Hi, I'd like us to make a rack console drawer. Server-room staff still wheel a monitor and keyboard round on a trolley, and they're tired of it. It's a screen, a keyboard with a number pad and a pointer that put away into one rack unit, with a switch behind them for eight servers. Staff should also be able to reach the servers through it over the network. Plan on 2,000 a year at a build cost near 700 dollars, screen included.

It goes in standard 19-inch racks: 1U, 44 mm high at most, 450 mm clear between the posts, rear posts 570 to 700 mm behind the front ones. Keep it under 800 mm from handles to sockets, and under 18 kg. The server leads exist already and end in screened RJ45 plugs. Big sites chain switches with a 25-way D-sub lead. Mains is 100 to 240 V through a C14 inlet, under 30 W. Rooms run from 0 to 40 °C, and nobody will ever clean a filter. If one fails, a technician should pull the cords and take it out from the front, without unbolting anything at the back.

The screen should be 17 inches or more, as big as you can fit, at 1280 x 1024. It should stay at whatever angle it's left and lean back at least 15 degrees past upright. People often just watch it, so the keyboard must go home while the screen stays up. It should unlock with one hand, but a 100 N tug on the closed drawer mustn't open it. Staff will lean on the keyboard's front edge with 100 N and shove the raised screen with 50 N. Nothing may stay bent, the keyboard mustn't slide away while they type, and the raised screen mustn't run back into the rack.

## Design

**Two drawers in 44 mm**

One drawer carrying both screen and keyboard needs only one pair of slides, but then the keyboard can't go home while the screen stays up. So the screen and keyboard each get their own slides.

The side frames stand 433 mm apart inside. The screen runs on upright slides, 35 high and 12.7 deep. Keyboard slides 27 high can't stand under them, since 35 + 27 = 62 mm. Standing beside them, they leave 433 - 2 x (12.7 + 9.6) = 388 mm, which is enough for a 17-inch panel. Laid flat on the frames' floor legs, under the edges of the lid, they leave 407 mm. That takes a 19-inch panel, 396 wide, so I lay them flat.

The tray's floor drops between the flat slides to make room for the keyboard. The keys end at 17.3 mm, the lid's face lies at 19.5 and its back at 41.5. The lid is the roof of the front part, and a sheet cover closes only the rear.

**Bringing the screen out**

The hinge axis lies 387 mm behind the ears' front faces, and the lid's back is 14 mm behind the axis when upright. The lid therefore needs 401 mm to clear the equipment above. The slides open 450, which leaves 49 mm.

That sets the lean in a full rack. The lid's rear crest, 401 mm up, touches at about 49/401, or 7 degrees. Fifteen degrees needs about 505 mm of stroke. The raised screen would then stand only 4 mm behind the port keys unless the keyboard ran further out too, and the frames' steel is chosen for the present reach. That leaves 7 degrees there, and 30 where the space above is free. Before release the buyer has to say whether 7 will do in a full rack; if not, both drawers must run about 55 mm further out, which takes longer slides and cable arms and a rear case set back as far, 705 + 55 = 760 mm deep in all. It also loads the frames more, and their steel must be chosen for that reach.

Right out, a sprung steel tongue on each side drops into a notch in the frame's lip, so the raised lid can't run back.

**Holding the lid**

A prop holds only at set angles, so I use two friction hinges of 6.5 N m each. I estimate the lid at 4 kg with its middle 0.21 m from the axis: 4 x 9.81 x 0.21 = 8.2 N m against 13. Lifting takes (13 + 8.2)/0.43, or about 49 N at the handle. The lid's sheets are 1.2 mm steel. A 2 mm back alone would add about 1 kg and 2 N m.

The hinges sit on 3 mm steel brackets screwed through to the slides. Their arms are tempered 42CrMo4, 3 mm thick. A 50 N shove at the 120-degree stop, plus the lid's weight, puts about 13 N m on each arm, and about 400 MPa in its slim tail.

**Hands on the keyboard**

The keyboard runs out 400 mm, which brings the port keys nearly 60 mm in front of the raised screen. A 100 N load on the middle of the palm rest then acts 363 mm ahead of the frames' legs: 36 N m. The tray's walls and wings run on to the slides' rear ends, so 130 mm still lies over the legs. Three screws of each fixed and moving slide member fall in that overlap.

I estimate that this load alone puts about 320 MPa at the front corners of the legs and sinks the front edge about 14 mm. On the handle's front edge, 100 N acts about 448 mm ahead of the legs, which makes 320 x 448/363, or about 395 MPa. The keyboard's own weight, about 4 kg with its middle some 180 mm ahead of them, adds 4 x 9.81 x 0.18 = 7.1 N m, or about 63 MPa. S355 would stay bent under these 458 MPa, so the frames are 2 mm S600MC. It yields at 600, which leaves about 30% to spare, because both figures are estimates. That's for a load in the middle of the edge. Near one end, one leg takes more than half; if it took all, 2 x 395 + 63 = 853 MPa would leave it bent. Its share must be worked out before release, and the legs made stronger if the stress passes 600. It mustn't be bent tighter than its own thickness, and it's too hard for pressed-in studs, so the frames' earth studs are welded in before painting.

Two acetal springs on the tray's floor drop their noses through it, in front of keepers on the frames, and stop it sliding back under typing.

**One catch for both**

A catch in the lid's handle moves 10 mm and draws two 5 mm pins in by 4.5 mm through slanted slots. Closed, the pins reach 3 mm past the inner faces of the strikes. The strikes' slots are longer upward, so a lid left 2.5 mm high still locks. Ramps push the pins in as the drawer goes home.

A second lock for the keyboard would need a second hand. Instead, a flange at the tray's rear stands behind the screen's carrier, so the locked screen holds both.

A 100 N tug puts 50 N on each pin, 16.5 mm out from the lid's side. The weakest place is the clip groove, 3.2 mm across, at about 160 MPa. C45 carries that.

**Racks of different depths**

Brackets screwed on at a chosen length would have to be undone behind the rack. Instead, each frame carries a T-shaped aluminium rail 122 mm long, and a hemmed steel bracket bolted to the rear post slides on it. The whole rail stays inside the bracket from 570 to 700 mm. With the front screws out, the unit draws forward off the brackets. A funnel-mouthed plastic cap guides the rail back in.

**Electronics across the back**

The slides end at 536 mm and the rear case starts at 540. Eight RJ45 ports at 20 mm pitch, the LAN port, the 25-way chain connector, a VGA socket, twin USB, rocker and inlet share one row. The panel takes 13 W, its scaler 2 and the IP module 2.5; with the other boards and losses I estimate 24.5 W in all, from a 30 W supply. A fan would need a filter, so air moves only through rows of 4 mm holes. Case, frames and cover each have an earth stud. The harnesses ride on folding arms of two 270 mm links, which reach 540 mm where the screen needs 493.

**Making 2,000 a year for the money**

Press dies for the large panels would load too few units, so frames, tray, deck, lid and case are turret-punched, folded, brushed and powder-coated. That asks for reliefs where bends meet and countersinks where pieces pass closely. The four cable arms in each unit are small and alike, so they are stamped.

Handles, catch, buttons, end caps and tray springs are injection moulded, which asks for draft, cored bosses and, in the handles, side slides for the grip dimples. Guide rails are sawn from extrusion; pins and rollers are turned; films and pads are die-cut. Rear brackets, end caps and hinge arms each fit both sides.

Slides, hinges, panel, scaler, IP module, supply, keyboard, touchpad, inlet and fasteners are bought.

**Order of assembly**

1. Fit boards, supply and inlet in the case, then join the frames to it.
2. Fit the guide rails and keyboard slides, then the tray. The deck follows, because it covers the wing screws, and then the keyboard's cable arm.
3. Build the lid on its hinges, carrier and slides, and push it in from the front.
4. Fit the strikes, which would have blocked the screen slides' way in.
5. Fit the screen's cable arm, harnesses, cover, rear brackets and caps.

**Check against the brief**

- Eight servers, network, RJ45 and chain leads: connectors provided; the switch board's switching circuit isn't in the model yet and must be designed, then its function is to be tested.
- Height and width: met, 43.6 mm, and 448 mm between the posts.
- Rear posts 570 to 700 mm: met at both ends.
- Depth under 800 mm: met, 705.
- Mass under 18 kg: met, 15.3.
- Power under 30 W: 24.5 by estimate; to be tested. Mains safety and 40 °C without a fan: to be tested.
- Screen: met, 19 inches at 1280 x 1024. Number pad and pointer, a touchpad: met.
- Stays at any angle: met, 13 N m against 8.2.
- Lean of 15 degrees: met with free space above (30); missed in a full rack (7).
- Keyboard home with the screen up: not shown. Its rollers pass 19.5 - 19 = 0.5 mm under the raised lid's hinge arms; the screen's sag when right out must be worked out, and the gap widened if it's more.
- One-hand unlocking: met. Stowing takes two hands, to press back the tongues and tray springs.
- 100 N tug and 50 N shove: to be tested.
- 100 N on the keyboard: to be tested on the handle's front edge, where I estimate 458 MPa, the keyboard's own weight included, in frames that yield at 600. Near one end of that edge it isn't shown.
- Keyboard and raised screen stay out: sprung locks on both; to be tested.
- Removal from the front: met.
- Build cost of 700 dollars: not costed; all pieces and labour must be priced before release. Die-free panels, shared pieces and bought modules serve it; the frames' S600MC costs more than plain sheet.

The handles stand about 55 mm ahead of the posts, so a rack door needs more room than that.

The model doesn't have the longer run: its slides, cable arms and rear case suit 7 degrees in a full rack.

design.py (build123d, millimetres) builds the pieces and their assembly, and ends with product, the parts list, where each made piece names the folder of its shop programs. Its other words: bodies: what moves as one, the first standing still; joins: how the copies of a body hold; joints: a tree, each at 0 in the pose drawn; stops: copies that meet at the end of a range; loops: pins that close a linkage; springs: their two ends; cables: drawn only; order: each copy with the way it comes from, and how far; show: about six seconds of the product at work; stands: false if it is held, hung or bolted down; mounted: what a wall, door or bench holds; along: threaded on before the wire is fixed; limbs: a latch, tab or flap that bends as part of its piece; carries: the load of its use; yearly: how many are made in a year; spec: the ratings, loads, sizes and flows of such a product; tools: tool points with their payload. Part 1 of 3:

FILE: design.py
"""1U dual-rail LCD console with an eight-port KVM-over-IP switch. y runs back from the face of the front ears."""
import math

from build123d import *


ADD, CUT, KEEP = Mode.ADD, Mode.SUBTRACT, Mode.INTERSECT
UP, DOWN, FRONT, REAR, RIGHT, LEFT = (0, 0, 1), (0, 0, -1), (0, -1, 0), (0, 1, 0), (1, 0, 0), (-1, 0, 0)
SIDES = (1, -1)
ON_BASE = (Align.CENTER, Align.CENTER, Align.MIN)


def at(way, *points):
    """Places whose z axis points the given way."""
    return [Location(Plane(point, z_dir=way)) for point in points]


def paired(way, *points):
    """Places on the right side, then their mirror images on the left."""
    return [place for s in SIDES for place in at((s * way[0], way[1], way[2]), *[(s * x, y, z) for x, y, z in points])]


def tan(degrees):
    return math.tan(math.radians(degrees))


# Stock and fasteners
THIN, THICK, FILM, PCB, WALL = 1.2, 1.5, 0.3, 1.6, 2
M3, CLEAR, SINK, PILOT, CLINCH = 3, 3.4, 5, 2.4, 4.2
SHORT_POST, SUPPLY_POST, LONG_POST = 6, 8, 12
LEAF_THICK, WASHER, JACK_THREAD = 0.8, 0.8, 2.85
RELIEF, EDGE_BREAK = 1.5, 0.2
CORNER, ROOT = WALL / 2, WALL / 4  # inside radii of the mouldings: between walls, and where another piece passes closely

# Rack 19, 1U: ears and side frames
HEIGHT = 43.6
MID = HEIGHT / 2
RACK_X, RACK_PITCH, RACK_SLOT = 232.55, 15.875, (9, 6.6)
EAR_X, EAR_ROOT = 240, 223
FRAME_X, FRAME_LOW, FRAME_TOP, FRAME_END = 218.5, 0.5, HEIGHT - THIN, 648
FRAME_THICK, FRAME_BEND = 2, 2
INSIDE_X = FRAME_X - FRAME_THICK
LIP_X, LIP_Y, COVER_SCREW_Y = 205.5, 9, 483
LIP_NOTCH, LIP_TAB_X = (4, 5), 180
LEG_X, LEG_Y, KEEPER_X, KEEPER_END = 173, (6, 538), 148, 30
STRIKE_END, STRIKE_RAMP, STRIKE_FLARE = 21, 8, 30

# Rear brackets and their guide rails: x out from the frame's face, z from mid-height
BRACKET_Y, REAR_EAR_Y, REAR_EAR_X, BRACKET_HALF, BRACKET_DEEP = 330, 650, 241.3, 20, 5.5
RAIL_Y, RAIL_HOLES, RAIL_NECK, RAIL_HEAD, RAIL_GROOVE = (434, 556), (440, 550), 11, 15.5, 6
RAIL_WEB, RAIL_STEP, RAIL_DEEP = 1.7, 2.2, 3.7
RAIL_ADJUST = [posts - REAR_EAR_Y for posts in (570, 700)]  # the racks that it fits
CAP_LONG, CAP_GAP, BARB_Y, BARB_HIGH = 5, 0.5, 339.5, 0.8
CAP_PEG_X, CAP_PEG_Z, CAP_PEG_LONG = (2.05, 3.95), (15.9, 17.7), 7

# Slides: height, thickness, front and rear end, front of the inner member, strokes of middle and inner member
SCREEN_SLIDE = dict(high=35, deep=12.7, front=22, end=536, inner=375, strokes=(110, 340))
TRAY_SLIDE = dict(high=27, deep=9.6, front=LEG_Y[0], end=536, inner=LEG_Y[0], strokes=(200, 200))
SCREEN_OUTER_Y, SCREEN_INNER_Y = (77.5, 240.5, RAIL_HOLES[0]), (420, 500)
TRAY_SLIDE_X, TRAY_OUTER_Y, TRAY_INNER_Y = 185.5, (14, 70, 130, 300, 490), (60, 250, 420, 500, 522)  # right out, three screws of each lie in the overlap, and the last two hold the tray down

# Lid, drawn shut, z up from the bezel's face
LID_Z, LID_HALF, LID_THICK, LID_FRONT, LID_END = 19.5, 201, 22, -2.5, 358.5
LID_INSIDE = LID_HALF - 2 * THIN
HINGE_Y, HINGE_Z, OPEN, FULLY_OPEN = 387, 27.5, 119, 120
PANEL_Y, PANEL_LONG, PANEL_THICK, WINDOW = 184, 324, 10.3, (379, 303.5)
TONGUE_X, TONGUE_END, STRIP_END = (-138, 101), 390, 380.5
FLANGE_Y, FLANGE_STEP, FLANGE_LOW = 29, 282, 14
RUB_X, RUB_Y, RUB_THICK = (189.5, 199.5), (-13.5, 352.5), 0.5
BUTTON_X, BUTTON_Y, BUTTON_D = (-85, -62, -39, -16, 15.5), 370.5, 8
BUTTON_SOCKET, BUTTON_BORE, STEM_D, STEM_TOP = 4.1, 3.42, 3.5, 13
JACK, JACK_WIDE, FIRMWARE_SWITCH = (61.5, 369), 12, (75.5, 372.5)
LAMP, LAMP_TILT, LAMP_LEGS = (-27.5, 358.5), 25, 6.5  # the keyboard's lamp leans toward the keys
CONTROL_BOARD, SCALER = (-110, 96, 352, 386), (-20, 100, 250, 320)
FOAM_AT, FOAM_THICK = [(SCALER[0] - 25, 260), (SCALER[1] + 25, 260)], 9
LID_BOARD_Z = LID_THICK - SHORT_POST - PCB
LID_CABLE, CABLE_SLIT = (TONGUE_X[1], 382, 8.5), 5  # each harness is laid into its hole through a slit, with its plugs on
ARM_THICK, ARM_R, ARM_SQUARE, ARM_PRESS, ARM_END = 3, 8, 7, 0.08, 287
ARM_RELIEF = 3  # rounds the root of the arm's tail, clear of the panel's corner
ARM_X = LID_INSIDE - ARM_THICK

# Handles: both follow one arch
ARCH_R, ARCH_APEX, RIM, FRONT_WALL, SHUT_OFF = 720, -52.5, 1.5, 2.5, 3
ARCH_Y = ARCH_APEX + ARCH_R
HANDLE_HALF, HANDLE_LEAN, HANDLE_SLOPE, HANDLE_CREST, HANDLE_TAIL = 214, 15, 12, -14, 21
WELL_HALF, WELL_SLANT, WELL_FLOOR = 101, 30, THIN + WALL
GRIP_LEAN, GRIP_BAND, GRIP_SLANT, GRIP_TAIL, BAND_Y = 22, 98.5, 36, 14, -39.5
DIMPLE_D, DIMPLE_DEEP, DIMPLE_PITCH, DIMPLE_ROW, DIMPLE_FAN = 1.8, 1, 4.8, 3, 0.01
USB, USB_SIZE, POWER_LAMP = (143, 9), (14.6, 7), (159.5, 9.5)
USB_BOSSES, USB_SEAT = [(USB[0] + s * 6.5, -12.5) for s in SIDES], 11.5

# Lock
PIN_Y, PIN_Z, PIN_D, PIN_TIP, PIN_STROKE, PIN_NOSE, PIN_RISE = 12.5, 12, 5, 218, 4.5, 1.5, 1.5
SHANK_D, SHANK_LONG, CLIP_PLAY, CLIP_GROOVE, CLIP_THICK = 4, 26, 0.2, 3.2, 0.6  # the pin's inner end and its clip
CATCH_STROKE, CATCH_Z, CATCH_BAR, CATCH_SCOOP = 10, WELL_FLOOR + 0.3, 20.5, (80, 17.5)
TAIL_X, TAIL_END, TAIL_THICK, FOLLOWER = (86, 100), 20, 3, (95.5, 4)
CATCH_WALL, FINGER_HALF, GUIDE_HALF, GUIDE_TOP, PRONG_X = 1.8, 50, 3.25, 9.5, 12
LINK_X, LINK_Y, LINK_Z, LINK_PEGS = (76, 188), (-1, 19), THIN + 0.2, (118, 150)
SPRING_D, SPRING_WIRE, SPRING_FITTED, SPRING_FREE = 6, 0.5, 20, 30
CLIP_X = LINK_X[1] - THICK - CLIP_THICK
SPRING_SEAT = CLIP_X - SPRING_FITTED

# Screen carrier with its two hinge covers
CARRIER_X, CARRIER_TOP, CARRIER_LOW = INSIDE_X - SCREEN_SLIDE["deep"] - LEAF_THICK, LID_Z + LID_THICK, 20
NOSE_Y, NOSE_X, NOSE_OUT, NOTCH_Y, CARRIER_END = 371, (104, -139.5), 193, 413, 466
STOP_Y = HINGE_Y + (ARM_R - (CARRIER_TOP - HINGE_Z) * math.cos(math.radians(FULLY_OPEN))) / math.sin(math.radians(FULLY_OPEN))
LUG_THICK, LUG_BEND, LUG_ROOT, LUG_Y, LUG_Z = 3, 3, 9, (406, SCREEN_INNER_Y[1] + 7), (MID - 4.5, 36.5)  # the hinge's bracket
HINGE_X, HINGE_LEAF, HINGE_SEAT = (152, 186), 4, CARRIER_TOP - THICK - LUG_THICK
LATCH_ROOT, LATCH_TOP, LATCH_GAP = 417, HEIGHT - 0.4, 2
LATCH_FREE = 4  # degrees that a latch's tongue is bent further out than it sits on the lip
LATCH_TIP = LIP_Y + LIP_NOTCH[1] + sum(SCREEN_SLIDE["strokes"]) - LATCH_GAP

# Keyboard module
DECK_TOP, DECK_HALF, DECK_END, GRIP_HIGH = 16.5, 201.5, 462, 14
FLOOR_TOP = DECK_TOP - LONG_POST
TRAY_LOW, TRAY_HALF, WING_X, WING_Z = FLOOR_TOP - THIN, 171, 199, FRAME_LOW + FRAME_THICK + TRAY_SLIDE["deep"]
KEYBOARD, KEY_UNIT, KEY_ROW, KEY_TOP = (-169.5, 169.5, 96.5, 227.5), 18.2, 20.5, 17.3
KEY_ROWS = [[1.25, 1, 1, 1, 1, 4.25, 1, 1, 1, 1, 1, 1, 2, 1], [2.25, *[1] * 10, 1.25, *[1] * 5], [1.75, *[1] * 11, 1.75, *[1] * 4],
            [1.5, *[1] * 17], [*[1] * 13, 1.5, *[1] * 4], [18.5 / 20] * 20]
PAD_X, PAD_WIDE, PAD_Y, CLICK_Y = -48, 60, (40.5, 85.5), (14.5, 21.5, 32)
CLICK_RIM = 1.2  # keeps the touchpad's buttons under the deck
PALM, PALM_NOTCH = (-170, 170, -3, 89), (-85.5, -10.5, 11, 90)
SELECTOR, SELECTION_BOARD = (-166, 166, 242, 278), (-108, 142, 240, 292)
PORT_KEYS, STATION_KEYS = [(-95 + 16 * i, 267) for i in range(8)], [(67, 258.5), (85, 258.5)]
PORT_KEY, STATION_KEY = (10, 6), 9
PORT_LAMPS = [(x + dx, 256) for x, _ in PORT_KEYS for dx in (-3.5, 3.5)]
LOCK_LAMPS, DIGITS, DIGITS_SIZE = [(104 + 13.5 * i, 251) for i in range(3)], (45, 260), (16, 11)
PIPE_D, PIPE_HEAD = 3.2, 3.8
ROLLER, ROLLER_D, ROLLER_WIDE, AXLE_D, AXLE_LONG = (195, -9, 13), 12, 5, 4, 8.2
DECK_PAD, SIDE_PAD_Y, PAD_THICK = (187, 222.5), 228, 1.5
LEAF_X, LEAF_WIDE, LEAF_HIGH, LEAF_NOSE, LEAF_ROOT, LEAF_HOLES, LEAF_LIFT = 155, 10, 3, 25, -52, (-63, -73), 4.5  # the tray's springs
LEAF_Y = LEG_Y[0] + sum(TRAY_SLIDE["strokes"]) - 1

# Rear case and cable arms
CASE_Y, CASE_LOW, COVER_Y, RETURN = 540, THIN, 470, 12
INLET_X, INLET_CUT, ROCKER_X, ROCKER_CUT, EARTH_X = 181, (32, 27.5), 146, (22, 19.2), 208
POLES = (5.5, -5.5)
SUPPLY, SUPPLY_SIZE, SUPPLY_PITCH, EARTH_STUD = (150, 574), (76.2, 50.8), (69.9, 44.5), (204, 596)
SWITCH_BOARD, IP_MODULE = (-206, 98, 560, 646), (58, 590)
CASE_BOARD_Z, SUPPLY_Z = CASE_LOW + SHORT_POST, CASE_LOW + SUPPLY_POST
PORT_X, LAN_X, CONSOLE_USB_X, VGA_X, CHAIN_X = [-50 - 20 * i for i in range(8)], 86, 63, 33, -12
D_SUB_Y, D_SUBS = FRAME_END - THIN, {CHAIN_X: (53, 12.7), VGA_X: (31, 9)}  # width and depth
D_SUB_Z = 6.3
VENT, VENTS = 4, [(-36, FRAME_END, 32, 41), (24, CASE_Y, 12, 26)]  # middle of each row, and its count
HARNESS_HOLES, HARNESS_BEND = [(-155, CASE_Y, 15), (-195, CASE_Y, 33.5)], 18
KEYBOARD_PLUG_X, SCREEN_PLUG_X, VIDEO_PLUG_X = -83, -162, -138
CABLE_ARM, CABLE_ARM_WIDE, PIVOT_Y, PIVOT_D, WASHER_GAP = 270, 14, (480, 523), 5, 0.7
PIVOTS = [(-135, FLOOR_TOP), (-172, 29)]  # x and seat of the keyboard's arm and of the screen's
PIVOT_STEP, ANCHOR_HOLE = THICK + WASHER_GAP, 8
TRAY_TIE, SADDLE = (-140, 440), (190, 457)  # where the harnesses are tied to tray and carrier
ELBOW_Y = sum(PIVOT_Y) / 2
FOLD = math.degrees(math.asin((ELBOW_Y - PIVOT_Y[0]) / CABLE_ARM))
ELBOW_X = CABLE_ARM * math.cos(math.radians(FOLD))

# Screws and posts: a screw's place is on the face under or round its head, a post's on the sheet's far face
STRIKE_SCREWS = paired((1, 0, 0), (FRAME_X, 14.5, 14), (FRAME_X, 8.5, 8.7))
WALL_SCREWS = paired((1, 0, 0), *[(FRAME_X, y, MID) for y in SCREEN_OUTER_Y[:2]])
FRAME_STUDS = [Location(Plane((s * FRAME_X, 625, MID), UP, (-s, 0, 0))) for s in SIDES]
COVER_STUD = Location(Plane((-60, 560, HEIGHT), FRONT, DOWN))
JACK_POSTS = at(REAR, *[(x + s * (wide / 2 - 3), FRAME_END, CASE_BOARD_Z + PCB + D_SUB_Z) for x, (wide, _) in D_SUBS.items() for s in SIDES])
RAIL_SCREWS = paired((1, 0, 0), *[(FRAME_X + RAIL_WEB, y, MID) for y in RAIL_HOLES])
LEG_SCREWS = paired(DOWN, *[(TRAY_SLIDE_X, y, FRAME_LOW) for y in TRAY_OUTER_Y])
LIP_SCREWS = paired(UP, (LIP_TAB_X + 4, COVER_SCREW_Y, HEIGHT), (LIP_X, COVER_SCREW_Y, HEIGHT), (209, 642.5, HEIGHT))
CASE_SCREWS = paired(UP, *[(x, CASE_Y - 6.5, HEIGHT) for x in (45, 135)], *[(x, FRAME_END - 7.5, HEIGHT) for x in (62, 188)])
SUPPLY_POSTS = at(UP, *[(SUPPLY[0] + i * SUPPLY_PITCH[0] / 2, SUPPLY[1] + j * SUPPLY_PITCH[1] / 2, CASE_LOW) for i in SIDES for j in SIDES])
CASE_POSTS = at(UP, *[(x, y, CASE_LOW) for x in (-201, -100, 0, 93) for y in (565, 620)])
ANCHORS = [Location((x, CASE_Y, z + 3 * PIVOT_STEP - THICK / 2), (0, turn, 0)) for (x, z), turn in zip(PIVOTS, (0, 180))]
ANCHOR_SCREWS = [anchor * place for anchor in ANCHORS for place in at(FRONT, (-7, -THICK, ANCHOR_HOLE), (7, -THICK, ANCHOR_HOLE))]
PIVOT_SEATS = [Pos(x + dx, y, z + i * PIVOT_STEP) for i, (dx, y) in enumerate([(0, PIVOT_Y[0]), (ELBOW_X, ELBOW_Y), (0, PIVOT_Y[1])]) for x, z in PIVOTS]
EARTH_SCREW = at(REAR, (EARTH_X, FRAME_END, MID))
CARRIER_SCREWS = paired((-1, 0, 0), *[(CARRIER_X - THICK - LUG_THICK, y, MID) for y in SCREEN_INNER_Y])
HINGE_SCREWS = paired(UP, (149, 407, CARRIER_TOP), (188, 412, CARRIER_TOP)) + paired(FRONT, (174, NOSE_Y, HINGE_Z))
BARREL_SCREWS = paired(UP, *[(x, HINGE_Y + 11, HINGE_SEAT + LUG_THICK) for x in (HINGE_X[0] + 6, sum(HINGE_X) / 2, HINGE_X[1] - 6)])
SADDLE_SCREWS = paired(UP, (*SADDLE, CARRIER_TOP))
SHAFT_SCREWS = paired((1, 0, 0), (LID_INSIDE, HINGE_Y, HINGE_Z - LID_Z))
ARM_HOLES = [(350.5, 7.5), (350.5, 15.5), (293.5, 15.5)]
ARM_SCREWS = paired((1, 0, 0), *[(LID_HALF, y, z) for y, z in ARM_HOLES])
PANEL_SCREWS = paired((1, 0, 0), *[(LID_HALF, y, 7.5) for y in (53, 133, 183.5, 234, 293.5)])
HANDLE_BOSSES, WELL_BOSSES = [(205.5, -13.5), (-205.5, -13.5), (0, 4.5)], [(82, -39.5), (-82, -39.5), (0, -45)]
HANDLE_SCREWS = at(DOWN, *[(x, y, 0) for x, y in HANDLE_BOSSES + WELL_BOSSES])
CONTROL_POSTS = at(DOWN, *[(x, y, LID_THICK) for x, y in [(-103, 369), (-50.5, 380), (0, 369), (38, 369), (90, 358)]])
SCALER_POSTS = at(DOWN, *[(x, y, LID_THICK) for x in (SCALER[0] + 5, SCALER[1] - 5) for y in (SCALER[2] + 5, SCALER[3] - 5)])
WING_SCREWS = paired(UP, *[(TRAY_SLIDE_X, y, WING_Z + THIN) for y in TRAY_INNER_Y])
DECK_POSTS = paired(DOWN, (155, 45, DECK_TOP), (155, 260, DECK_TOP), (110, 445, DECK_TOP))
DECK_SCREWS = [place * Pos(0, 0, LONG_POST + THIN) for place in DECK_POSTS]
SELECTION_POSTS = at(DOWN, *[(x, y, DECK_TOP) for x in (-87, -7, 76) for y in (246, 275.5)])
TOUCHPAD_POSTS = at(DOWN, *[(PAD_X + s * 42, y, DECK_TOP) for s in SIDES for y in (25, 78)])
USB_SCREWS = at(UP, *[(x, y, USB_SEAT + THICK) for x, y in USB_BOSSES])
KEYBOARD_SCREWS = paired(DOWN, (150, 110, TRAY_LOW), (150, 215, TRAY_LOW))
GRIP_BOSSES = [(x, 7.5) for x in (-150, -95, 0, 95, 150)]
GRIP_SCREWS = at(DOWN, *[(x, y, TRAY_LOW) for x, y in GRIP_BOSSES])
LEAF_SCREWS = paired(DOWN, *[(LEAF_X, LEAF_Y + y, TRAY_LOW) for y in LEAF_HOLES])


# Features. Each works on the part that is being built.

def block(x0, x1, y0, y1, z0, z1, mode=ADD):
    with Locations(((x0 + x1) / 2, (y0 + y1) / 2, (z0 + z1) / 2)):
        Box(abs(x1 - x0), abs(y1 - y0), abs(z1 - z0), mode=mode)


def push(sketch, axis, start, end, mode=ADD, taper=0):
    """Extrudes a sketch, drawn in (y, z), (x, z) or (x, y), along the remaining axis."""
    plane, way = {"x": (Plane.YZ, 1), "y": (Plane.XZ, -1), "z": (Plane.XY, 1)}[axis]
    for face in sketch.faces():
        face = face if (face.normal_at().Z > 0) == (way * (end - start) > 0) else -face
        extrude(plane.offset(way * start).location * face, amount=abs(end - start), taper=taper, mode=mode)


def prism(axis, corners, start, end, mode=ADD, taper=0):
    push(Face(Wire.make_polygon(corners)), axis, start, end, mode, taper)


def fold(axis, corners, start, end, thick, radius=None):
    """Bent sheet that lies to the left of a path; the inner radius is one thickness unless given."""
    radius, path = radius or thick, [Vector(corner) for corner in corners]
    normals = [Vector(a.Y - b.Y, b.X - a.X).normalized() for a, b in zip(path, path[1:])]
    far = [p + (m + n) * thick / (1 + m.dot(n)) for p, m, n in zip(path, normals[:1] + normals, normals + normals[-1:])]
    with BuildSketch() as section:
        Polygon(*path, *reversed(far), align=None)
        for p, q, m, n in zip(path[1:], far[1:], normals, normals[1:]):
            outer, inner = (p, q) if m.cross(n).Z > 0 else (q, p)
            fillet(section.vertices().sort_by_distance(inner)[0], radius)
            fillet(section.vertices().sort_by_distance(outer)[0], radius + thick)
    push(section.sketch, axis, start, end)


def rod(places, d, z0, z1, mode=ADD):
    with Locations(*[place * Pos(0, 0, (z0 + z1) / 2) for place in places]):
        Cylinder(d / 2, abs(z1 - z0), mode=mode)


def drill(places, d, deep=5):
    rod(places, d, 0, -deep, CUT)


def sink(places):
    with Locations(*places):
        CounterSinkHole(CLEAR / 2, SINK / 2, depth=3, counter_sink_angle=90)


def collar(places, below, thick, thread=M3):
    """Drawn and tapped holes in a sheet whose near face lies so far below the places."""
    rod(places, thread + thick, -below - thick, -below - thick - 1.1)
    drill(places, thread, below + thick + 1.1)


def clinch(places):
    rod(places, CLINCH, 0, THIN, CUT)


def cones(points, d, z0, z1, draft, mode=ADD):
    """Drafted pins or holes, d across at z0."""
    with Locations(*at(UP if z1 > z0 else DOWN, *[(x, y, z0) for x, y in points])):
        Cone(d / 2, d / 2 + abs(z1 - z0) * tan(draft), abs(z1 - z0), align=ON_BASE, mode=mode)


def boss(points, end, root, floor):
    """Screw bosses, cored from their free end to the floor."""
    cones(points, 2 * M3, end, root, 1)
    cones(points, PILOT + 0.1, end, floor, -0.6, CUT)


def creases(part):
    """The edges where two faces meet at an angle, each with these faces' normals at its middle."""
    normals = {}
    for face in part.faces():
        for edge in face.edges():
            normals.setdefault(edge, []).append(face.normal_at(edge @ 0.5))
    return {edge: pair for edge, pair in normals.items() if pair[0].get_angle(pair[-1]) > 25}


def break_edges(sheet, size):
    """Chamfers a panel's openings and outline, as the deburring brushes leave them."""
    if not size:
        return sheet
    openings = [edge for face in sheet.faces() for wire in face.inner_wires() for edge in wire.edges() if not edge.is_closed]
    wedges = []
    for edge, (a, b) in creases(sheet).items():
        if edge.length > FRAME_THICK + 0.1 and not edge.is_closed and edge not in openings:
            section = Wire.make_polygon([edge @ 0.5 + way * size for way in (a + b, a - b * 2, b - a * 2)])
            wedges.append(Solid.sweep(Face(section), edge))
    return (sheet.chamfer(size, None, openings) if openings else sheet) - wedges


def round_room(room, radius, *open_ways):
    """Rounds the corners of a hollow or pocket, but not the rims of its open sides."""
    rims = [edge for way in open_ways for face in room.faces().group_by(Axis((0, 0, 0), way))[-1] for edge in face.edges()]
    fillet([edge for edge in creases(room.part) if edge not in rims], radius)


def round_at(piece, radius, *points):
    fillet([piece.edges().sort_by_distance(point)[0] for point in points], radius)

def round_roots(piece, point):
    """Rounds the roots of the bosses and ribs that stand free on the face at this point."""
    fillet(piece.faces().sort_by_distance(point)[0].inner_wires().edges(), ROOT)


def patch(x0, x1, y0, y1, mode=ADD):
    with Locations(((x0 + x1) / 2, (y0 + y1) / 2)):
        Rectangle(x1 - x0, y1 - y0, mode=mode)


def spots(points, d, mode=ADD):
    with Locations(*points):
        Circle(d / 2, mode=mode)


def other_hand(part):
    return part.mirror(Plane.YZ)

# Frame

def rack_ear(root, tip, y, mid, thick):
    with BuildSketch() as ear:
        patch(root, tip, mid - MID, mid + MID)
        chamfer(ear.vertices(), 1.5)
    push(ear.sketch, "y", y, y + thick)


def rack_slots(x, y, mid, thick):
    with BuildSketch() as slots:
        with Locations((x, mid)), GridLocations(0, RACK_PITCH, 1, 3):
            SlotOverall(*RACK_SLOT)
    push(slots.sketch, "y", y, y + thick, CUT)


def pin_slot(wide):
    """Longer upward, so that the lock pin goes in though the lid is left a little high."""
    with BuildSketch() as slot:
        with Locations((PIN_Y, LID_Z + PIN_Z + PIN_RISE / 2)):
            SlotCenterToCenter(PIN_RISE, wide, rotation=90)
    push(slot.sketch, "x", INSIDE_X - THICK, FRAME_X, CUT)


def make_right_frame(edge=EDGE_BREAK):
    sheet, corner, lip = (FRAME_THICK, FRAME_BEND), FRAME_THICK + FRAME_BEND, (FRAME_TOP - FRAME_THICK, FRAME_TOP)
    low, top = FRAME_LOW + corner, FRAME_TOP - corner
    with BuildPart() as frame:
        fold("y", [(FRAME_X, low), (FRAME_X, FRAME_TOP), (LIP_X, FRAME_TOP)], LIP_Y, FRAME_END, *sheet)
        block(LIP_X, LIP_X + LIP_NOTCH[0], LIP_Y, LIP_Y + LIP_NOTCH[1], *lip, CUT)  # traps the tip of the screen's latch
        block(LIP_TAB_X, LIP_X, COVER_SCREW_Y - 8, COVER_SCREW_Y + 8, *lip)
        fold("y", [(LEG_X, FRAME_LOW), (FRAME_X, FRAME_LOW), (FRAME_X, MID)], *LEG_Y, *sheet)
        block(KEEPER_X, LEG_X, LEG_Y[0], KEEPER_END, FRAME_LOW, FRAME_LOW + FRAME_THICK)  # the tray's spring drops in front of this keeper
        fold("z", [(INSIDE_X, LIP_Y), (INSIDE_X, 0), (EAR_X, 0)], low, top, *sheet)
        rack_ear(EAR_ROOT, EAR_X, 0, MID, FRAME_THICK)
        rack_slots(RACK_X, 0, MID, FRAME_THICK)
        sink(STRIKE_SCREWS + WALL_SCREWS + LEG_SCREWS)
        drill(RAIL_SCREWS, CLEAR)
        drill(LIP_SCREWS, M3)
        rod(FRAME_STUDS, 4, 0, FRAME_THICK, CUT)
        pin_slot(PIN_D + 2.5)
        drill(at(RIGHT, (FRAME_X, SCREEN_OUTER_Y[0] - 10.5, MID)), 4)
    return break_edges(frame.part, edge)


def make_left_frame(edge=EDGE_BREAK):
    return other_hand(make_right_frame(edge))


def make_right_strike():
    knee = Vector(INSIDE_X - THICK, 0.5)
    with BuildPart() as strike:
        fold("z", [(knee.X, STRIKE_END), knee, knee + Vector(0, -STRIKE_RAMP).rotate(Axis.Z, STRIKE_FLARE)], MID - 17, MID + 16.5, THICK)  # ends below the bend of the frame's lip
        pin_slot(PIN_D + 2)
        collar(STRIKE_SCREWS[:2], FRAME_THICK, THICK)
    return strike.part


def make_left_strike():
    return other_hand(make_right_strike())


def rail_section():
    half = [(0, RAIL_NECK), (RAIL_STEP, RAIL_NECK), (RAIL_STEP, RAIL_HEAD), (RAIL_DEEP, RAIL_HEAD), (RAIL_DEEP, RAIL_GROOVE), (RAIL_WEB, RAIL_GROOVE)]
    return half + [(x, -z) for x, z in reversed(half)]


def make_guide_rail():
    with BuildPart() as rail:
        prism("y", rail_section(), *RAIL_Y)
        sink(at((1, 0, 0), *[(RAIL_WEB, y, 0) for y in RAIL_HOLES]))
    return rail.part


def make_rear_bracket(edge=EDGE_BREAK):
    web, hem, neck = BRACKET_DEEP - THICK, 5, BRACKET_HALF - 2.5
    with BuildPart() as bracket:
        with BuildSketch() as channel:
            with Locations((BRACKET_DEEP - hem / 2, 0)):
                SlotOverall(2 * BRACKET_HALF, hem, rotation=90)
                SlotOverall(2 * (BRACKET_HALF - THICK), hem - 2 * THICK, rotation=90, mode=CUT)
            patch(0, web, -RAIL_NECK + 4, RAIL_NECK - 4, CUT)
        push(channel.sketch, "y", BRACKET_Y, REAR_EAR_Y - 5)
        block(0, web, BRACKET_Y, RAIL_Y[1] - RAIL_ADJUST[0], -RAIL_NECK - 0.5, RAIL_NECK + 0.5, CUT)  # the hems' long ends stop on the rail
        fold("z", [(BRACKET_DEEP, REAR_EAR_Y - 5), (BRACKET_DEEP, REAR_EAR_Y), (REAR_EAR_X - FRAME_X, REAR_EAR_Y)], -neck, neck, THICK)
        rack_ear(BRACKET_DEEP + THICK + 1, REAR_EAR_X - FRAME_X, REAR_EAR_Y, 0, THICK)
        rack_slots(RACK_X - FRAME_X, REAR_EAR_Y, 0, THICK)
        block(web, BRACKET_DEEP, BARB_Y - 1.6, BARB_Y + 1.6, -2.5, 2.5, CUT)
    return break_edges(bracket.part, edge)


def cap_blank():
    front = BRACKET_Y - CAP_LONG
    with BuildPart() as cap:
        prism("x", [(front, -BRACKET_HALF), (BRACKET_Y, -BRACKET_HALF), (BRACKET_Y, BRACKET_HALF), (front, BRACKET_HALF)], CAP_GAP, BRACKET_DEEP, taper=SHUT_OFF)
        fillet(cap.faces().sort_by(Axis.X)[-1].edges().filter_by(Axis.Y), 2)
    return cap.part


def make_end_cap():
    web, front = BRACKET_DEEP - THICK, BRACKET_Y - CAP_LONG
    with BuildPart() as cap:
        add(cap_blank())
        prism("y", [(CAP_GAP, -RAIL_HEAD - 0.4), (web - 0.2, -RAIL_HEAD - 0.2), (web - 0.2, RAIL_HEAD + 0.2), (CAP_GAP, RAIL_HEAD + 0.4)], front, BRACKET_Y, CUT)
        prism("x", [(front - 1, -RAIL_HEAD - 3), (front + 4, -RAIL_HEAD), (front + 4, RAIL_HEAD), (front - 1, RAIL_HEAD + 3)], CAP_GAP, web - 0.2, CUT, SHUT_OFF)  # funnel for the rail
        block(web - 1.2, web, front + 0.3, BARB_Y + 3, -5, 5)  # snap tongue
        prism("z", [(web, BARB_Y - 1.5), (web + BARB_HIGH, BARB_Y - 1.5), (web, BARB_Y + 1.5)], -2.3, 2.3)
        for s in SIDES:  # pegs in the bracket's hems keep it from tilting
            peg = [(BRACKET_Y - 1, CAP_PEG_Z[0]), (BRACKET_Y + CAP_PEG_LONG, CAP_PEG_Z[0]), (BRACKET_Y + CAP_PEG_LONG, CAP_PEG_Z[1]), (BRACKET_Y - 1, CAP_PEG_Z[1])]
            prism("x", [(y, s * z) for y, z in peg], *CAP_PEG_X, taper=1)
    return cap.part


# Rear case

def rear_openings():
    """x, z, width and height of the openings for inlet, rocker and the switch board's sockets."""
    board = CASE_BOARD_Z + PCB
    return [(INLET_X, MID, *INLET_CUT), (ROCKER_X, MID, *ROCKER_CUT), (CONSOLE_USB_X, board + 8, 15.5, 17), (LAN_X, board + 7, 16.4, 14.6),
            *[(x, board + D_SUB_Z, wide - 12, 11) for x, (wide, _) in D_SUBS.items()], *[(x, board + 7, 16.4, 14.6) for x in PORT_X]]


def make_case(edge=EDGE_BREAK):
    flat, lip = INSIDE_X - 2 * THIN, LIP_X - 0.5
    with BuildPart() as case:
        fold("x", [(CASE_Y - RETURN + 1, FRAME_TOP - THIN), (CASE_Y, FRAME_TOP - THIN), (CASE_Y, CASE_LOW), (FRAME_END, CASE_LOW),
                   (FRAME_END, FRAME_TOP), (FRAME_END - RETURN, FRAME_TOP)], -flat, flat, THIN)
        for s in SIDES:
            block(s * lip, s * flat, CASE_Y - RETURN, FRAME_END, FRAME_TOP - 2 * THIN, FRAME_TOP, CUT)
        fold("y", [(-INSIDE_X, 30), (-INSIDE_X, CASE_LOW), (INSIDE_X, CASE_LOW), (INSIDE_X, 30)], CASE_Y + 2 * THIN, FRAME_END - 2 * THIN, THIN)
        collar([place for place in RAIL_SCREWS if place.position.Y > CASE_Y], RAIL_WEB + FRAME_THICK, THIN)
        rod(FRAME_STUDS, 4.5, 0, 5, CUT)
        collar(CASE_SCREWS, THIN, THIN)
        collar(ANCHOR_SCREWS, THICK, THIN)
        collar(EARTH_SCREW, 0, THIN, 4)
        clinch(SUPPLY_POSTS + CASE_POSTS)
        drill(at(UP, (*EARTH_STUD, CASE_LOW + THIN)), 4)
        drill(JACK_POSTS, 3.2)
        drill(at(FRONT, *HARNESS_HOLES), 10)
        for x, y, z in HARNESS_HOLES:
            block(x - CABLE_SLIT / 2, x + CABLE_SLIT / 2, y - RETURN, y + THIN, z, FRAME_TOP, CUT)
        with BuildSketch() as sockets:
            for x, z, wide, high in rear_openings():
                patch(x - wide / 2, x + wide / 2, z - high / 2, z + high / 2)
        push(sockets.sketch, "y", FRAME_END - THIN, FRAME_END, CUT)
        for x, y, z, count in VENTS:
            with Locations((x, y, z)), GridLocations(2 * VENT, 0, count, 1):
                Box(VENT, 2 * THIN, VENT, mode=CUT)
    return break_edges(case.part, edge)


def make_cover(edge=EDGE_BREAK):
    with BuildPart() as cover:
        block(-FRAME_X + 1, FRAME_X - 1, COVER_Y, FRAME_END, FRAME_TOP, HEIGHT)
        sink(LIP_SCREWS + CASE_SCREWS)
        rod([COVER_STUD], 4, 0, THIN, CUT)
    return break_edges(cover.part, edge)


def make_cable_arm():
    with BuildPart() as arm:
        with BuildSketch():
            SlotCenterPoint((CABLE_ARM / 2, 0), (0, 0), CABLE_ARM_WIDE)
            spots([(0, 0)], PIVOT_D + 0.2, CUT)
            with Locations((CABLE_ARM / 2, 0)), GridLocations(90, 0, 3, 1):
                SlotOverall(10, 3, mode=CUT)  # for cable ties
        extrude(amount=THICK)
        collar([Pos(CABLE_ARM, 0, THICK)], 0, THICK)
    return arm.part


def make_arm_anchor():
    reach = PIVOT_Y[1] - CASE_Y
    with BuildPart() as anchor:
        fold("x", [(reach - 7, -THICK / 2), (0, -THICK / 2), (0, ANCHOR_HOLE + 5)], -12, 12, THICK)
        drill([Pos(0, reach, THICK)], PIVOT_D + 0.2)
        drill(at(REAR, (-7, 0, ANCHOR_HOLE), (7, 0, ANCHOR_HOLE)), CLEAR)
    return anchor.part


def bare_board(outline, posts, pegs=()):
    with BuildPart() as board:
        with BuildSketch():
            patch(*outline)
            spots([(post.position.X, post.position.Y) for post in posts] + list(pegs), 3.2, CUT)
        extrude(amount=PCB)
    return board.part


def make_switch_board():
    pegs = [(x, 5.7, FRAME_END - 8.2) for x in PORT_X] + [(LAN_X, 5.7, FRAME_END - 10.9)] + [(x, wide / 2 - 3, D_SUB_Y - deep + 3.4) for x, (wide, deep) in D_SUBS.items()]
    pegs += [(CONSOLE_USB_X, 6.6, FRAME_END - back) for back in (10.3, 16)]
    return bare_board(SWITCH_BOARD, CASE_POSTS, [(x + s * half, y) for x, half, y in pegs for s in SIDES])


# Screen module

def make_carrier(edge=EDGE_BREAK):
    (x, seat), flat = PIVOTS[1], CARRIER_X - 2 * THICK
    with BuildPart() as carrier:
        block(-flat, flat, STOP_Y, CARRIER_END - 2 * THICK, CARRIER_TOP - THICK, CARRIER_TOP)  # its front edge stops the hinge arms
        block(NOSE_X[1] - 2 * THICK, NOSE_X[0], STOP_Y, NOTCH_Y, 0, CARRIER_TOP, CUT)
        fold("y", [(CARRIER_X, LUG_Z[0]), (CARRIER_X, CARRIER_TOP), (-CARRIER_X, CARRIER_TOP), (-CARRIER_X, LUG_Z[0])], NOTCH_Y, CARRIER_END - 2 * THICK, THICK)
        for s, inner in zip(SIDES, (NOSE_X[0], NOSE_X[1] - 2 * THICK)):
            block(s * (CARRIER_X - THICK), s * CARRIER_X, NOTCH_Y, LUG_Y[1], *LUG_Z)
            fold("x", [(STOP_Y, CARRIER_TOP), (NOSE_Y, CARRIER_TOP), (NOSE_Y, CARRIER_LOW)], inner, s * NOSE_OUT, THICK)
        cheek = [(NOSE_X[1], CARRIER_LOW), (NOSE_X[1], CARRIER_TOP), (NOSE_X[1] - 10, CARRIER_TOP)]  # the right cover has none: the harness passes there
        fold("y", cheek, NOSE_Y + 2 * THICK, NOSE_Y + 11, THICK)
        fold("x", [(CARRIER_END, CARRIER_LOW), (CARRIER_END, CARRIER_TOP), (NOTCH_Y, CARRIER_TOP)], x + 30, flat - 5, THICK)
        fold("x", [(PIVOT_Y[0] + 7, seat), (CARRIER_END, seat), (CARRIER_END, CARRIER_TOP), (NOTCH_Y, CARRIER_TOP)], x - 12, x + 12, THICK)
        collar([Pos(x, PIVOT_Y[0], seat)], 0, THICK)
        sink(HINGE_SCREWS + SADDLE_SCREWS)
        drill(CARRIER_SCREWS, CLEAR, LUG_THICK + THICK)
    return break_edges(carrier.part, edge)


def make_right_hinge_bracket():
    """Lies under the hinge cover, and takes the lid's moment straight to the slide."""
    top, side, front, corner = HINGE_SEAT + LUG_THICK, CARRIER_X - THICK, NOSE_Y + THICK, LUG_THICK + LUG_BEND
    inner, outer, rear = 144, HINGE_X[1], 448
    with BuildPart() as bracket:
        prism("z", [(inner, front + corner), (outer, front + corner), (outer, rear), (inner + 34, rear), (inner, rear - 34)], HINGE_SEAT, top)
        fold("y", [(side, LUG_Z[0]), (side, top), (outer, top)], LUG_Y[0], rear, LUG_THICK, LUG_BEND)
        block(side - LUG_THICK, side, rear, LUG_Y[1], LUG_Z[0], top - corner)
        fold("x", [(HINGE_Y, top), (front, top), (front, HINGE_Z - 4.5)], 166, 182, LUG_THICK, LUG_BEND)
        round_at(bracket, LUG_ROOT, (outer, LUG_Y[0], top - LUG_THICK / 2))
        drill(HINGE_SCREWS, M3)
        sink(CARRIER_SCREWS + BARREL_SCREWS)
    return bracket.part


def make_left_hinge_bracket():
    return other_hand(make_right_hinge_bracket())


def make_right_screen_latch():
    """Drawn as it rides on the frame's lip. With the screen right out it springs 3 mm into the notch in the lip's end; a finger presses it back."""
    face, (front, rear), (low, root) = CARRIER_X + LEAF_THICK, LUG_Y, LUG_Z
    with BuildPart() as latch:
        fold("z", [(face, front), (face, LATCH_ROOT), (LIP_X, LATCH_TIP)], root, LATCH_TOP, LEAF_THICK, 20)
        prism("x", [(LATCH_ROOT + 3, root), (LATCH_TIP, root), (LATCH_TIP, root + 3.3)], CARRIER_X, LIP_X, CUT)  # clears the slide
        prism("x", [(front, low), (rear, low), (rear, 30), (LATCH_ROOT - 2, 30), (LATCH_ROOT - 2, root), (front, root)], CARRIER_X, face)
        drill(CARRIER_SCREWS, CLEAR, 7)
    return latch.part


def make_left_screen_latch():
    return other_hand(make_right_screen_latch())


def make_hinge_arm(square=ARM_SQUARE - ARM_PRESS):
    axis, edge, top = HINGE_Z - LID_Z, PANEL_Y + PANEL_LONG / 2 + 0.5, LID_THICK - 2 * THIN
    under = THIN + PANEL_THICK + 0.3
    with BuildPart() as arm:
        with BuildSketch() as outline:
            Polygon((HINGE_Y, axis - ARM_R), (HINGE_Y, axis + ARM_R), (LID_END + 5, axis + ARM_R), (LID_END + 1, top), (ARM_END, top), (ARM_END, under),
                    (edge, under), (edge, 3), (LID_END + 1, 3), (LID_END + 12, axis - ARM_R), align=None)
            with Locations((HINGE_Y, axis)):
                Circle(ARM_R)
                RectangleRounded(square, square, 0.5, mode=CUT)
            spots(ARM_HOLES, M3, CUT)
            spots([(edge, under - ARM_RELIEF / 2)], ARM_RELIEF, CUT)
        push(outline.sketch, "x", 0, ARM_THICK)
    return arm.part


def nose_outline(inset, half, rear):
    """The arched front of bezel and deck."""
    spots([(0, ARCH_Y)], 2 * (ARCH_R - inset))
    patch(-half, half, ARCH_APEX, rear, KEEP)


def bezel_nose(gap):
    with BuildSketch() as nose:
        nose_outline(RIM + 0.2 - gap, HANDLE_HALF - RIM - 0.2 + gap, LID_FRONT - 3 + gap)
        patch(-LID_INSIDE - gap, LID_INSIDE + gap, LID_FRONT - 5, FLANGE_Y)
    return nose.sketch


def control_openings(gap, mode):
    spots([(x, BUTTON_Y) for x in BUTTON_X], BUTTON_D + 2 * gap, mode)
    with Locations(JACK):
        Rectangle(JACK_WIDE + 2 * gap, JACK_WIDE + 2 * gap, mode=mode)
    with Locations(FIRMWARE_SWITCH):
        Rectangle(6, 3, mode=mode)

def make_bezel(edge=EDGE_BREAK):
    end, high = LID_END - 2 * THIN, LID_THICK - THIN - 0.3
    with BuildPart() as bezel:
        fold("y", [(-LID_HALF, high), (-LID_HALF, 0), (LID_HALF, 0), (LID_HALF, high)], FLANGE_Y, end, THIN)
        block(-LID_HALF, LID_HALF, FLANGE_Y, FLANGE_STEP, FLANGE_LOW, high, CUT)
        push(bezel_nose(0), "z", 0, THIN)
        fold("x", [(end, 0), (TONGUE_END, 0), (TONGUE_END, 18)], *TONGUE_X, THIN)
        for inner, outer in (TONGUE_X[0] - RELIEF, 1 - ARM_X), (TONGUE_X[1] + RELIEF, ARM_X - 1):
            fold("x", [(end - 5, 0), (LID_END, 0), (LID_END, high)], inner, outer, THIN)
        with BuildSketch() as openings:
            with Locations((0, PANEL_Y)):
                Rectangle(*WINDOW)
            control_openings(0.6, ADD)
            spots([(LAMP[0], LAMP[1] + (LID_BOARD_Z - THIN / 2) * tan(LAMP_TILT))], 7)  # the lamp shines through an unprinted window of the control strip
        push(openings.sketch, "z", 0, THIN, CUT)
        sink(PANEL_SCREWS + ARM_SCREWS + HANDLE_SCREWS)
    return break_edges(bezel.part, edge)


def make_lid_back(edge=EDGE_BREAK):
    half, low, (left, right) = LID_HALF - THIN, 2 * THIN + 0.2, TONGUE_X
    with BuildPart() as back:
        fold("y", [(half, low), (half, LID_THICK), (-half, LID_THICK), (-half, low)], LID_FRONT, LID_END, THIN)
        fold("y", [(right, THIN + 0.3), (right, LID_THICK), (left, LID_THICK), (left, THIN + 0.3)], LID_END + RELIEF, TONGUE_END - 2 * THIN, THIN)
        block(left + 2 * THIN, right - 2 * THIN, LID_END, TONGUE_END - 2 * THIN, LID_THICK - THIN, LID_THICK)
        drill(PANEL_SCREWS + ARM_SCREWS, CLEAR, 2 * THIN)
        drill(paired((1, 0, 0), (half, PIN_Y, PIN_Z)), PIN_D + 0.6)
        drill(paired((1, 0, 0), (half, FLANGE_Y - 2, FLANGE_LOW)), CLEAR)
        drill(at(RIGHT, LID_CABLE), 8)
        block(right - THIN, right, LID_CABLE[1], TONGUE_END, LID_CABLE[2] - CABLE_SLIT / 2, LID_CABLE[2] + CABLE_SLIT / 2, CUT)
        clinch(CONTROL_POSTS + SCALER_POSTS)
    return break_edges(back.part, edge)


def arch(profile):
    """A body whose front follows the arch; the profile lists set-back and height from the bottom up."""
    corners = [(0, ARCH_APEX + back, z) for back, z in profile] + [(0, 60, profile[-1][1]), (0, 60, profile[0][1])]
    axis = Axis((0, ARCH_Y, 0), UP)
    return Solid.revolve(Face(Wire.make_polygon(corners)).rotate(axis, -25), 50, axis)


def leaning(inset, lean, high):
    return arch([(inset, 0), (inset, THIN), (inset + (high - THIN) * tan(lean), high)])


def handle_body(half, rear, high, lean, slope, hollow=False):
    """Outside or hollow of a handle, with its open face on z = 0."""
    wall, foot = WALL * hollow, rear - (high - WALL) * tan(SHUT_OFF)
    top, side = high - wall, half - 2.2 * hollow
    back = [(foot - 1.6, 0), (foot - 1.6 - top * tan(1), top)] if hollow else [(foot, 0), (rear, high - WALL), (rear, top)]
    with BuildPart() as body:
        prism("x", [*back, (HANDLE_CREST, top), (-60, top - (60 + HANDLE_CREST) * tan(slope)), (-60, 0)], -half, half)
        prism("y", [(-side, 0), (side, 0), (side - high * tan(1), high), (high * tan(1) - side, high)], -60, rear, KEEP)
        add(leaning(FRONT_WALL * hollow, lean, high), mode=KEEP)
    return body.part


def face_y(x, z, lean):
    """Where a handle's leaning front lies."""
    return ARCH_Y - math.sqrt((ARCH_R - (z - THIN) * tan(lean)) ** 2 - x * x)


def dimples(points, lean):
    rod(at(FRONT, *[(x, face_y(x, z, lean), z) for x, z in points]), DIMPLE_D, DIMPLE_DEEP, -DIMPLE_DEEP, CUT)


def well(grow, rear):
    """The room of the release catch in the middle of the lid's handle."""
    half, high = WELL_HALF + grow, LID_THICK + 1
    mouth = half + (high - WELL_FLOOR) * tan(WELL_SLANT)
    with BuildPart() as room:
        prism("y", [(-half, WELL_FLOOR), (half, WELL_FLOOR), (mouth, high), (-mouth, high)], -60, 0)
        if grow > 0:
            block(-half, half, -60, 0, -1, WELL_FLOOR)
        prism("x", [(-60, -2), (rear - (LID_THICK + 2) * tan(SHUT_OFF), -2), (rear + tan(SHUT_OFF), high), (-60, high)], -HANDLE_HALF, HANDLE_HALF, KEEP)
        if not grow:
            round_room(room, ROOT, UP, FRONT)
    return room.part


def tail_notches():
    top, front = CATCH_Z + TAIL_THICK + 0.3, LID_FRONT - WALL - ROOT
    with BuildPart() as notches:
        for inner, outer in TAIL_X, (-PRONG_X, PRONG_X), (-TAIL_X[1], -TAIL_X[0]):
            prism("y", [(inner - 0.8, 0), (outer + 0.8, 0), (outer + 0.45, top), (inner - 0.45, top)], -10, 0)
        prism("x", [(front - LID_THICK * tan(SHUT_OFF), 0), (0, 0), (0, LID_THICK), (front, LID_THICK)], -HANDLE_HALF, HANDLE_HALF, KEEP)
    return notches.part


def lid_handle_hollow():
    with BuildPart() as hollow:
        add(handle_body(HANDLE_HALF, LID_FRONT, LID_THICK, HANDLE_LEAN, HANDLE_SLOPE, hollow=True))
        add(well(2.2, 0), mode=CUT)
        round_room(hollow, CORNER, DOWN)
        for x, y in HANDLE_BOSSES[:2]:  # ribs tie the corner bosses to the front wall
            prism("z", [(x - 2.2, y), (x + 2.2, y), (x + 2.2, y - 15), (x - 2.2, y - 15)], LID_THICK, 0, CUT, 1)
    return hollow.part


def make_lid_handle():
    shelf = LID_THICK - THIN - WALL
    with BuildPart() as handle:
        add(handle_body(HANDLE_HALF, LID_FRONT, LID_THICK, HANDLE_LEAN, HANDLE_SLOPE))
        add(lid_handle_hollow(), mode=CUT)
        add(well(0, LID_FRONT - WALL), mode=CUT)
        add(tail_notches(), mode=CUT)
        push(bezel_nose(0.2), "z", 0, THIN, CUT)
        block(-ARM_X, ARM_X, LID_FRONT - 1, HANDLE_TAIL, shelf, shelf + WALL)  # shelf under the lid's back
        round_at(handle, CORNER, (0, LID_FRONT, shelf))
        boss(HANDLE_BOSSES[:2], THIN, LID_THICK - WALL, shelf)
        boss(HANDLE_BOSSES[2:], THIN, shelf, shelf + WALL)
        boss(WELL_BOSSES, 9, WELL_FLOOR, THIN)
        for s in SIDES:
            pegs = [(s * x, PIN_Y) for x in LINK_PEGS]  # guide the latch links
            rod([Pos(x, y) for x, y in pegs], 5, THIN, shelf)
            cones(pegs, 6.4, LINK_Z + THICK + 0.2, shelf, 1)
            cones(pegs, 3.3, THIN, shelf + WALL, -0.6, CUT)
            seat = [(-2, -5.4), (12, -5.4), (12, -3.4), (0, -3.4), (0, 3.4), (12, 3.4), (12, 5.4), (-2, 5.4)]  # spring pocket
            prism("z", [(s * (SPRING_SEAT + x), PIN_Y + y) for x, y in seat], shelf, PIN_Z - 4, taper=0.6)
            half = SHANK_D / 2 + 0.2  # a fork in its end wall guides the pin
            prism("x", [(PIN_Y - half - 0.1, PIN_Z - 4), (PIN_Y + half + 0.1, PIN_Z - 4), (PIN_Y + half, PIN_Z + half), (PIN_Y - half, PIN_Z + half)], s * (SPRING_SEAT - 3), s * (SPRING_SEAT + 1), CUT)
            for x in TAIL_X[0] - 3, TAIL_X[1] + 3:  # a rib on each side of the follower takes the pull on the catch from the link
                rib = [(-1.5, LID_FRONT - 1.5), (1.5, LID_FRONT - 1.5), (1.5, LINK_Y[0] + 0.1), (-1.5, LINK_Y[0] + 0.1)]
                prism("z", [(s * (x + dx), y) for dx, y in rib], shelf, THIN, taper=1)
        round_roots(handle, (0, HANDLE_TAIL - 1, shelf))
        holes = [(HANDLE_HALF - 4.5 - DIMPLE_PITCH * (i + row % 2 / 2), row) for row in range(5) for i in range(23)]
        holes = [(x, 4 + row * (DIMPLE_ROW + DIMPLE_FAN * (x - (HANDLE_HALF + WELL_HALF) / 2))) for x, row in holes]
        dimples([(s * x, z) for x, z in holes for s in SIDES if x > WELL_HALF + 3 + z * tan(WELL_SLANT)], HANDLE_LEAN)
    return handle.part


def ridge(x, half, top, draft, mode):
    """A drafted bar along the catch, from its open face up."""
    less = (top - CATCH_Z) * tan(draft)
    prism("y", [(x - half, CATCH_Z), (x + half, CATCH_Z), (x + half - less, top), (x - half + less, top)], -60, 60, mode)


def catch_body(wall):
    """Outside or hollow of the catch, before its ends are cut."""
    (half, low), top, rear, wide = CATCH_SCOOP, LID_THICK - wall, LID_FRONT - WALL - 0.3, 125
    lean = (LID_THICK - CATCH_Z) * tan(SHUT_OFF)
    with BuildPart() as finger:
        add(arch([(CATCH_BAR - wall, CATCH_Z), (CATCH_BAR - wall - lean, LID_THICK)]))
        ridge(0, FINGER_HALF + wall, LID_THICK, -1, KEEP)
        if wall:
            round_room(finger, CORNER + wall, UP, DOWN, REAR)
        else:
            block(-wide, wide, -60, 60, 0, CATCH_Z + WALL, CUT)
            ridge(0, GUIDE_HALF + WALL, GUIDE_TOP + WALL, 1, CUT)
            round_room(finger, CORNER, UP, REAR)
    with BuildPart() as body:
        add(arch([(0.5 + wall, CATCH_Z), (2 + wall, 12), (7 + wall, LID_THICK)]))
        scoop = [(half - 4 + wall / 2, low - wall), (half + wall / 2, top), (wide, top), (wide, CATCH_Z)]
        prism("y", scoop + [(-x, z) for x, z in reversed(scoop)], -60, 0, KEEP)
        prism("x", [(-60, CATCH_Z), (rear - lean - wall, CATCH_Z), (rear - 2 * lean - wall, LID_THICK), (-60, LID_THICK)], -wide, wide, KEEP)
        add(finger.part, mode=CUT)
        for s in SIDES if wall else ():
            ridge(s * (GUIDE_HALF + 0.6), 0.6, LID_THICK, -1, CUT)
        if wall:
            round_room(body, CORNER, DOWN)
        else:
            round_at(body, CORNER + CATCH_WALL, (0, ARCH_APEX + CATCH_BAR, low))
    return body.part


def make_catch():
    """Two ribs in its bar and two prongs run closely on the handle's middle bosses, so that it can't skew."""
    x, y = FOLLOWER
    with BuildPart() as catch:
        add(catch_body(0))
        add(catch_body(CATCH_WALL), mode=CUT)
        add(well(-0.6, 0), mode=KEEP)
        for middle, front in WELL_BOSSES:  # ways for the handle's bosses
            with BuildPart(mode=CUT) as way:
                ridge(middle, GUIDE_HALF + 0.5 * bool(middle), GUIDE_TOP, 1, ADD)
                round_room(way, ROOT, DOWN, FRONT, REAR)
                block(-WELL_HALF, WELL_HALF, -60, front + 5, 0, LID_THICK, CUT)
        with BuildSketch(Plane.XY.offset(CATCH_Z)):  # prongs, and tails whose greased slots draw the pins in
            for inner, outer in (GUIDE_HALF, PRONG_X), TAIL_X:
                patch(inner, outer, LID_FRONT - WALL - 2, TAIL_END)
            SlotCenterPoint((x - PIN_STROKE / 2, y + CATCH_STROKE / 2), (x, y), CLINCH + 0.3, mode=CUT)
            mirror(about=Plane.YZ)
        extrude(amount=TAIL_THICK)
        round_at(catch, ROOT, *[(s * x, LID_FRONT - WALL - 1.5, CATCH_Z + TAIL_THICK) for s in SIDES])
    return catch.part


def make_right_latch_link():
    with BuildPart() as link:
        fold("y", [(LINK_X[0], LINK_Z), (LINK_X[1], LINK_Z), (LINK_X[1], PIN_Z + 5)], *LINK_Y, THICK)
        with BuildSketch(Plane.XY.offset(LINK_Z)):
            with Locations(*[(x + PIN_STROKE / 2, PIN_Y) for x in LINK_PEGS]):
                SlotOverall(PIN_STROKE + 5.1, 5.3)
            spots([FOLLOWER], CLINCH)
        extrude(amount=THICK, mode=CUT)
        drill(at((1, 0, 0), (LINK_X[1], PIN_Y, PIN_Z)), SHANK_D + 0.4)
    return link.part


def make_left_latch_link():
    return other_hand(make_right_latch_link())


def make_lock_pin():
    """z = 0 is the link's outer face."""
    groove = -THICK - CLIP_THICK - 0.05, -THICK
    with BuildPart() as pin:
        rod([Pos()], PIN_D, CLIP_PLAY, PIN_TIP - LINK_X[1])
        fillet(pin.edges().group_by(Axis.Z)[-1], PIN_NOSE)
        rod([Pos()], SHANK_D, -SHANK_LONG, CLIP_PLAY)
        chamfer(pin.edges().group_by(Axis.Z)[0], 0.4)
        rod([Pos()], SHANK_D, *groove, CUT)
        rod([Pos()], CLIP_GROOVE, *groove)
    return pin.part


def make_lock_spring():
    with BuildPart() as spring:
        Cylinder(SPRING_D / 2, SPRING_FITTED, align=ON_BASE)
        Cylinder(SPRING_D / 2 - SPRING_WIRE, SPRING_FITTED, align=ON_BASE, mode=CUT)
    return spring.part
